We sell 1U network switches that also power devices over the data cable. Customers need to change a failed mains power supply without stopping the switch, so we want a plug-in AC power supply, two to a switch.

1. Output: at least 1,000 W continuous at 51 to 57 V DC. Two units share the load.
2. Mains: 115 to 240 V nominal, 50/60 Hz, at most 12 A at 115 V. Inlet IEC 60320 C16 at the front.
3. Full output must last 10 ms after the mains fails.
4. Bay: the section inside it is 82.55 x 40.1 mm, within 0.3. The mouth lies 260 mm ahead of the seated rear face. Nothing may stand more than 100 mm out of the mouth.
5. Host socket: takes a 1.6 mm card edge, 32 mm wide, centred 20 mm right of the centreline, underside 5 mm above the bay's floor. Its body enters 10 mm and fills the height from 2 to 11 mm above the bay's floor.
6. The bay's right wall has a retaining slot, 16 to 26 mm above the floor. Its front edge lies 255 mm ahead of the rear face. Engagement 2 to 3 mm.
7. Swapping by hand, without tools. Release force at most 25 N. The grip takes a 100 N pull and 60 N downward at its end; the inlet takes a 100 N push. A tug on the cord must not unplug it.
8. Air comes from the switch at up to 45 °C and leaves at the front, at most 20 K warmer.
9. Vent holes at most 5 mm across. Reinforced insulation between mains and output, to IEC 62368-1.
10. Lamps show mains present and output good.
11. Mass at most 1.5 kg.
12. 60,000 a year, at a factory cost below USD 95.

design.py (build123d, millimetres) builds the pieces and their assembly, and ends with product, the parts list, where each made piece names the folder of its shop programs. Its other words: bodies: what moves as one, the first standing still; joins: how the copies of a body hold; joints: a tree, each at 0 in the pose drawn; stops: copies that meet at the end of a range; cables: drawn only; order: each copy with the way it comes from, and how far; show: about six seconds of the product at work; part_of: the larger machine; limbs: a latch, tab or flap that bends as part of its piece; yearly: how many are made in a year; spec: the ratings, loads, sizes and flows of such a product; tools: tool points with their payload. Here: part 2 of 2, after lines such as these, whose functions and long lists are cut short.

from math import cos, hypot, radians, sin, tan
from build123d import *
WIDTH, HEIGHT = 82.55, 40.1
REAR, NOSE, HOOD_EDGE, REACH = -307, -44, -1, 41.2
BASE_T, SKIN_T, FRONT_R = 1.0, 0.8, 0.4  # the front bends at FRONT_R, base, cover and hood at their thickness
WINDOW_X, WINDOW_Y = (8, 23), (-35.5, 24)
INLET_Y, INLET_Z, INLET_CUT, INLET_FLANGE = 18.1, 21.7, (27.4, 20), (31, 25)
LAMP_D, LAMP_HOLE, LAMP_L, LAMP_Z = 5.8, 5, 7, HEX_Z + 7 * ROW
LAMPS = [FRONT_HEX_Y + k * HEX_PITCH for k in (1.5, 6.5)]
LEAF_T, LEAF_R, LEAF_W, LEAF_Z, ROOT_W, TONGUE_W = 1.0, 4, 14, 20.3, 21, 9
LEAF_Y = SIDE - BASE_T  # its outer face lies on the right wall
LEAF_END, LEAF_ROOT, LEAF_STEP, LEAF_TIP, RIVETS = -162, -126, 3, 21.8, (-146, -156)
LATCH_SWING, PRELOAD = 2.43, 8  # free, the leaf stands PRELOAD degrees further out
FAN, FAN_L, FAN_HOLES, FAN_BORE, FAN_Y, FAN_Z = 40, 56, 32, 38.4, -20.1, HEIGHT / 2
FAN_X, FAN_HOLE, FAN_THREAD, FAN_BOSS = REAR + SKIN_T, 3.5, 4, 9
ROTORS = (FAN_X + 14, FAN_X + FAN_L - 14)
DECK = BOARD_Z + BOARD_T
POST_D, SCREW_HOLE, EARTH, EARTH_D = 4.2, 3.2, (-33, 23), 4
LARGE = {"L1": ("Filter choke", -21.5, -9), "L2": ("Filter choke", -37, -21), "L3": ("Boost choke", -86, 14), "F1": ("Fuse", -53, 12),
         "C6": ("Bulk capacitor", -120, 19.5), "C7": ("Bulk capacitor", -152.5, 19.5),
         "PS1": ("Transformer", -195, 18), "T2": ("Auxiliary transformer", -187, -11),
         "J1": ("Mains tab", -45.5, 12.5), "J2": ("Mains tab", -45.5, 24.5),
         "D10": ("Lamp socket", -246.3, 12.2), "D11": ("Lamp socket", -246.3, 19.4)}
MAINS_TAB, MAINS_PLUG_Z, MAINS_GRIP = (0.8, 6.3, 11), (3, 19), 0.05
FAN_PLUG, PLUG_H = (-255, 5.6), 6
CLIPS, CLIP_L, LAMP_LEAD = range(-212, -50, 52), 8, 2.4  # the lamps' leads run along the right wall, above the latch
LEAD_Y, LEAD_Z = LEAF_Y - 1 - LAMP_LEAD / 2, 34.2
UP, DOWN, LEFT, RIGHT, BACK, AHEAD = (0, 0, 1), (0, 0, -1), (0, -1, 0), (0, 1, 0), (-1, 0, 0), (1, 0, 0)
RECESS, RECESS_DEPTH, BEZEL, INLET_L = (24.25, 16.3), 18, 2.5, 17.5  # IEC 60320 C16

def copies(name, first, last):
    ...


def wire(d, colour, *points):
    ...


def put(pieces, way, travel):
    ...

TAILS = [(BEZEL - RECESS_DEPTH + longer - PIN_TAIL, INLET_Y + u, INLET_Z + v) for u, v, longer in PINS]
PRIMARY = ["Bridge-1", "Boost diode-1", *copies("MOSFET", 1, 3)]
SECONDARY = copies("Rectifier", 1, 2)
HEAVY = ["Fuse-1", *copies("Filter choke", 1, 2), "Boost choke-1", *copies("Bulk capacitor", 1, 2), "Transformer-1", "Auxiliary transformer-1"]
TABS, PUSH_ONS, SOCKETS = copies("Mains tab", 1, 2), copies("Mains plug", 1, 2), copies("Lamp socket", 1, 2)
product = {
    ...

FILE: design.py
    "bodies": {"case": [], "first rotor": ["First rotor-1"], "second rotor": ["Second rotor-1"]},

    "joins": [
        *[[name, "Base-1", "press"] for name in [*copies("Standoff", 1, 7), "Earth stud-1"]],
        *[[name, "Handle-1", "press"] for name in copies("Clinch nut", 1, 3)],
        ["Handle-1", "Front-1", "weld"],  # two spot welds on each arm, before painting
        *[[name, "Latch-1", "stake"] for name in copies("Rivet", 1, 2)],
        *[[name, "Main board-1", "solder"] for name in [*PRIMARY, *SECONDARY, *HEAVY, *TABS, *SOCKETS, *copies("Sink sensor", 1, 2), "Header-1"]],
        *[[plug, tab, "press"] for plug, tab in zip(PUSH_ONS, TABS)],
        *[[name, "Main board-1", "glue"] for name in HEAVY[1:-1]],  # bedded in silicone
        *[[name, "Front-1", "snap"] for name in ["Inlet-1", *copies("Lamp", 1, 2)]],
        ["Header-1", "Control card-1", "solder"], *[[name, "Cord strap-1", "stake"] for name in copies("Rivet", 3, 4)], ["Latch cap-1", "Latch-1", "snap"],
        *[[name, "Base-1", "glue"] for name in ["Floor liner-1", *copies("Lead clip", 1, 4)]],  # self-adhesive
        ["Cover liner-1", "Cover-1", "glue"], ["Baffle-1", "Fan-1", "glue"],
    ],
    "joints": [{"name": name, "type": "hinge", "on": "case", "moves": name, "at": [x, FAN_Y, FAN_Z], "axis": [1, 0, 0]}
               for name, x in zip(("first rotor", "second rotor"), ROTORS)],
    # The leaf bends all along the 36 between rivet and flanges, with 7 to 9 N at the cap
    "limbs": [{"name": "latch", "of": "Latch-1", "box": [[LEAF_ROOT, 30, 5], [LEAF_TIP + 1, 45, 35]], "with": ["Latch cap-1"],
               "at": [LEAF_ROOT, LEAF_Y - LEAF_T / 2, LEAF_Z], "axis": [0, 0, -1], "range": [0, LATCH_SWING]}],
    "stops": [{"joint": "latch", "at": 0, "between": ["latch", "Base-1"]}, {"joint": "latch", "at": LATCH_SWING, "between": ["latch", "Front-1"]}],
    "cables": [
        # IEC 60320: seen from outside with the earth pin up, line is the left pin. The tails are soldered and sleeved on the bench
        *[wire(2.6, colour, (tail, BACK), ((x + 7, y, 31), BACK), ((x, y, DECK + MAINS_PLUG_Z[1]), DOWN))
          for colour, tail, (_, x, y) in zip(("brown", "blue"), TAILS, (LARGE["J1"], LARGE["J2"]))],
        wire(2.6, "#8fb52a", (TAILS[2], BACK), ((-30, INLET_Y, 17), DOWN), ((-17, EARTH[1] - 2, 7), DOWN), ((EARTH[0] + 12, EARTH[1], BASE_T + 2.3), BACK)),
        *[wire(1.2, colour, ((FAN_X + FAN_L - 9 + s, FAN_Y + FAN / 2, FAN_Z), RIGHT), ((-260, 28 - s, 31), AHEAD),
               ((FAN_PLUG[0] + s, FAN_PLUG[1], DECK + PLUG_H), DOWN))  # long enough to plug in with the cover aside
          for s, colour in ((-4, "black"), (-2, "red"), (0, "yellow"), (2, "white"), (4, "blue"))],
        # The lamps' leads pass over the inlet to the earthed wall, clear of the mains parts
        *[wire(LAMP_LEAD, "black", ((-LAMP_L, y, LAMP_Z), BACK), ((-9, y + 6, z + 1.3), RIGHT), ((-9, INLET_Y, z + 1.3), RIGHT), ((-26, 35.5, z), BACK),
               ((NOSE, 35.5, z), BACK), ((CLIPS[-1] + CLIP_L / 2, LEAD_Y, z), BACK), ((-238, LEAD_Y, z), BACK), ((*LARGE[ref][1:], DECK + PLUG_H), DOWN))
          for y, z, ref in zip(LAMPS, (LEAD_Z + LAMP_LEAD / 2, LEAD_Z - LAMP_LEAD / 2), ("D10", "D11"))],
    ],
    # The nose comes with its leads, which are plugged in once it is on; the fan is plugged in before the lid
    "order": [
        {"put": ["Base-1"]},
        put([*copies("Standoff", 1, 7), "Earth stud-1"], DOWN, 10),
        put(["Latch-1"], LEFT, 20),
        put(copies("Rivet", 1, 2), RIGHT, 8),
        put(copies("Lead clip", 1, 4), LEFT, 10),
        {"put": ["Floor liner-1"], "path": [[0, 0, 8], [0, -85, 0]]},
        {"group": "primary", "steps": [{"put": ["Primary sink-1"]}, put(["Primary pad-1"], RIGHT, 15), put(PRIMARY, RIGHT, 15),
                                       put(copies("Device screw", 1, 5), RIGHT, 15), put(["Sink sensor-1"], AHEAD, 10), put(["Sensor screw-1"], AHEAD, 10)]},
        {"group": "secondary", "steps": [{"put": ["Secondary sink-1"]}, put(["Secondary pad-1"], RIGHT, 15), put(SECONDARY, RIGHT, 15),
                                         put(copies("Device screw", 6, 7), RIGHT, 15), put(["Sink sensor-2"], AHEAD, 10), put(["Sensor screw-2"], AHEAD, 10)]},
        {"group": "control", "steps": [{"put": ["Control card-1"]}, put(["Header-1"], LEFT, 10)]},
        {"group": "converter", "steps": [{"put": ["Main board-1"]}, put(["@primary"], UP, 35), put(["@secondary"], UP, 35),
                                         put(copies("Sink screw", 1, 4), DOWN, 10), put(HEAVY + TABS + SOCKETS, UP, 35), put(["@control"], UP, 35)]},
        {"put": ["@converter"], "path": [[0, 0, 2.8], [0, -90, 0]]},
        put(copies("Board screw", 1, 7), UP, 40),
        {"group": "nose", "steps": [{"put": ["Handle-1"]}, put(copies("Clinch nut", 1, 3), UP, 12), put(["Front-1"], UP, 15),
                                    put(["Inlet-1", *copies("Inlet pin", 1, 3)], AHEAD, 30), put(copies("Lamp", 1, 2), AHEAD, 15),
                                    put(["Cord strap-1"], UP, 15), put(copies("Rivet", 3, 4), DOWN, 8)]},
        put(["@nose"], AHEAD, 70),
        put([*copies("Case screw", 5, 7), "Case screw-12"], DOWN, 8), put(["Case screw-13"], RIGHT, 8),
        put(["Toothed washer-1"], UP, 8), {"put": ["Earth lug-1"], "path": [[0, 0, 7], [-4.5, 0, 0], [0, 0, 40]]}, put(["Earth nut-1"], UP, 40), put(PUSH_ONS, UP, 12),
        {"group": "lid", "steps": [{"put": ["Cover-1"]}, put(["Cover liner-1"], RIGHT, 90),
                                   put(["Fan-1", "First rotor-1", "Second rotor-1"], UP, 45), put(copies("Fan screw", 1, 4), BACK, 10),
                                   put(["Baffle-1"], RIGHT, 45)]},
        put(["@lid"], LEFT, 95),
        put(copies("Case screw", 1, 2), UP, 8), put(copies("Case screw", 3, 4), DOWN, 8), put(["Case screw-10"], BACK, 8),
        put(["Hood-1"], LEFT, 90), put(["Case screw-8"], UP, 8), put(["Case screw-9"], LEFT, 8), put(["Case screw-11"], DOWN, 8),
        put(["Latch cap-1"], AHEAD, 15),
    ],
    "show": [{"move": {"latch": LATCH_SWING}, "seconds": 1}, {"move": {"latch": 0}, "seconds": 0.6}, {"light": True, "seconds": 0.8},
             {"move": {"first rotor": 2160, "second rotor": -2160}, "seconds": 3.6, "steady": True}],

    "spec": {
        "size": [REACH - REAR, None, HEIGHT], "grams": 1350, "volts": 230, "watts": 1100,  # 115 to 240 V in; 56 V, 1100 W out
        "mates": [["Inlet-1", "IEC 60320 C16"], ["Fan-1", "fan 40"], ["Cover-1", "fan 40 seat"]],  # C16 is C14 with a key ridge
        "swap": {"pull": [1, 0, 0], "grip": "Handle-1", "release": "latch", "tools": False},
        "air": {"in": [-1, 0, 0], "watts": 115, "rise": 15},
        "loads": [{"on": "Handle-1", "newtons": 100, "way": [1, 0, 0], "at": [WINDOW_X[1], 0, BASE_T / 2]},
                  {"on": "Handle-1", "newtons": 60, "way": [0, 0, -1], "at": [REACH - 4, 0, BASE_T]},
                  {"on": "Inlet-1", "newtons": 100, "way": [-1, 0, 0], "at": [BEZEL, INLET_Y, INLET_Z]}],
    },
}
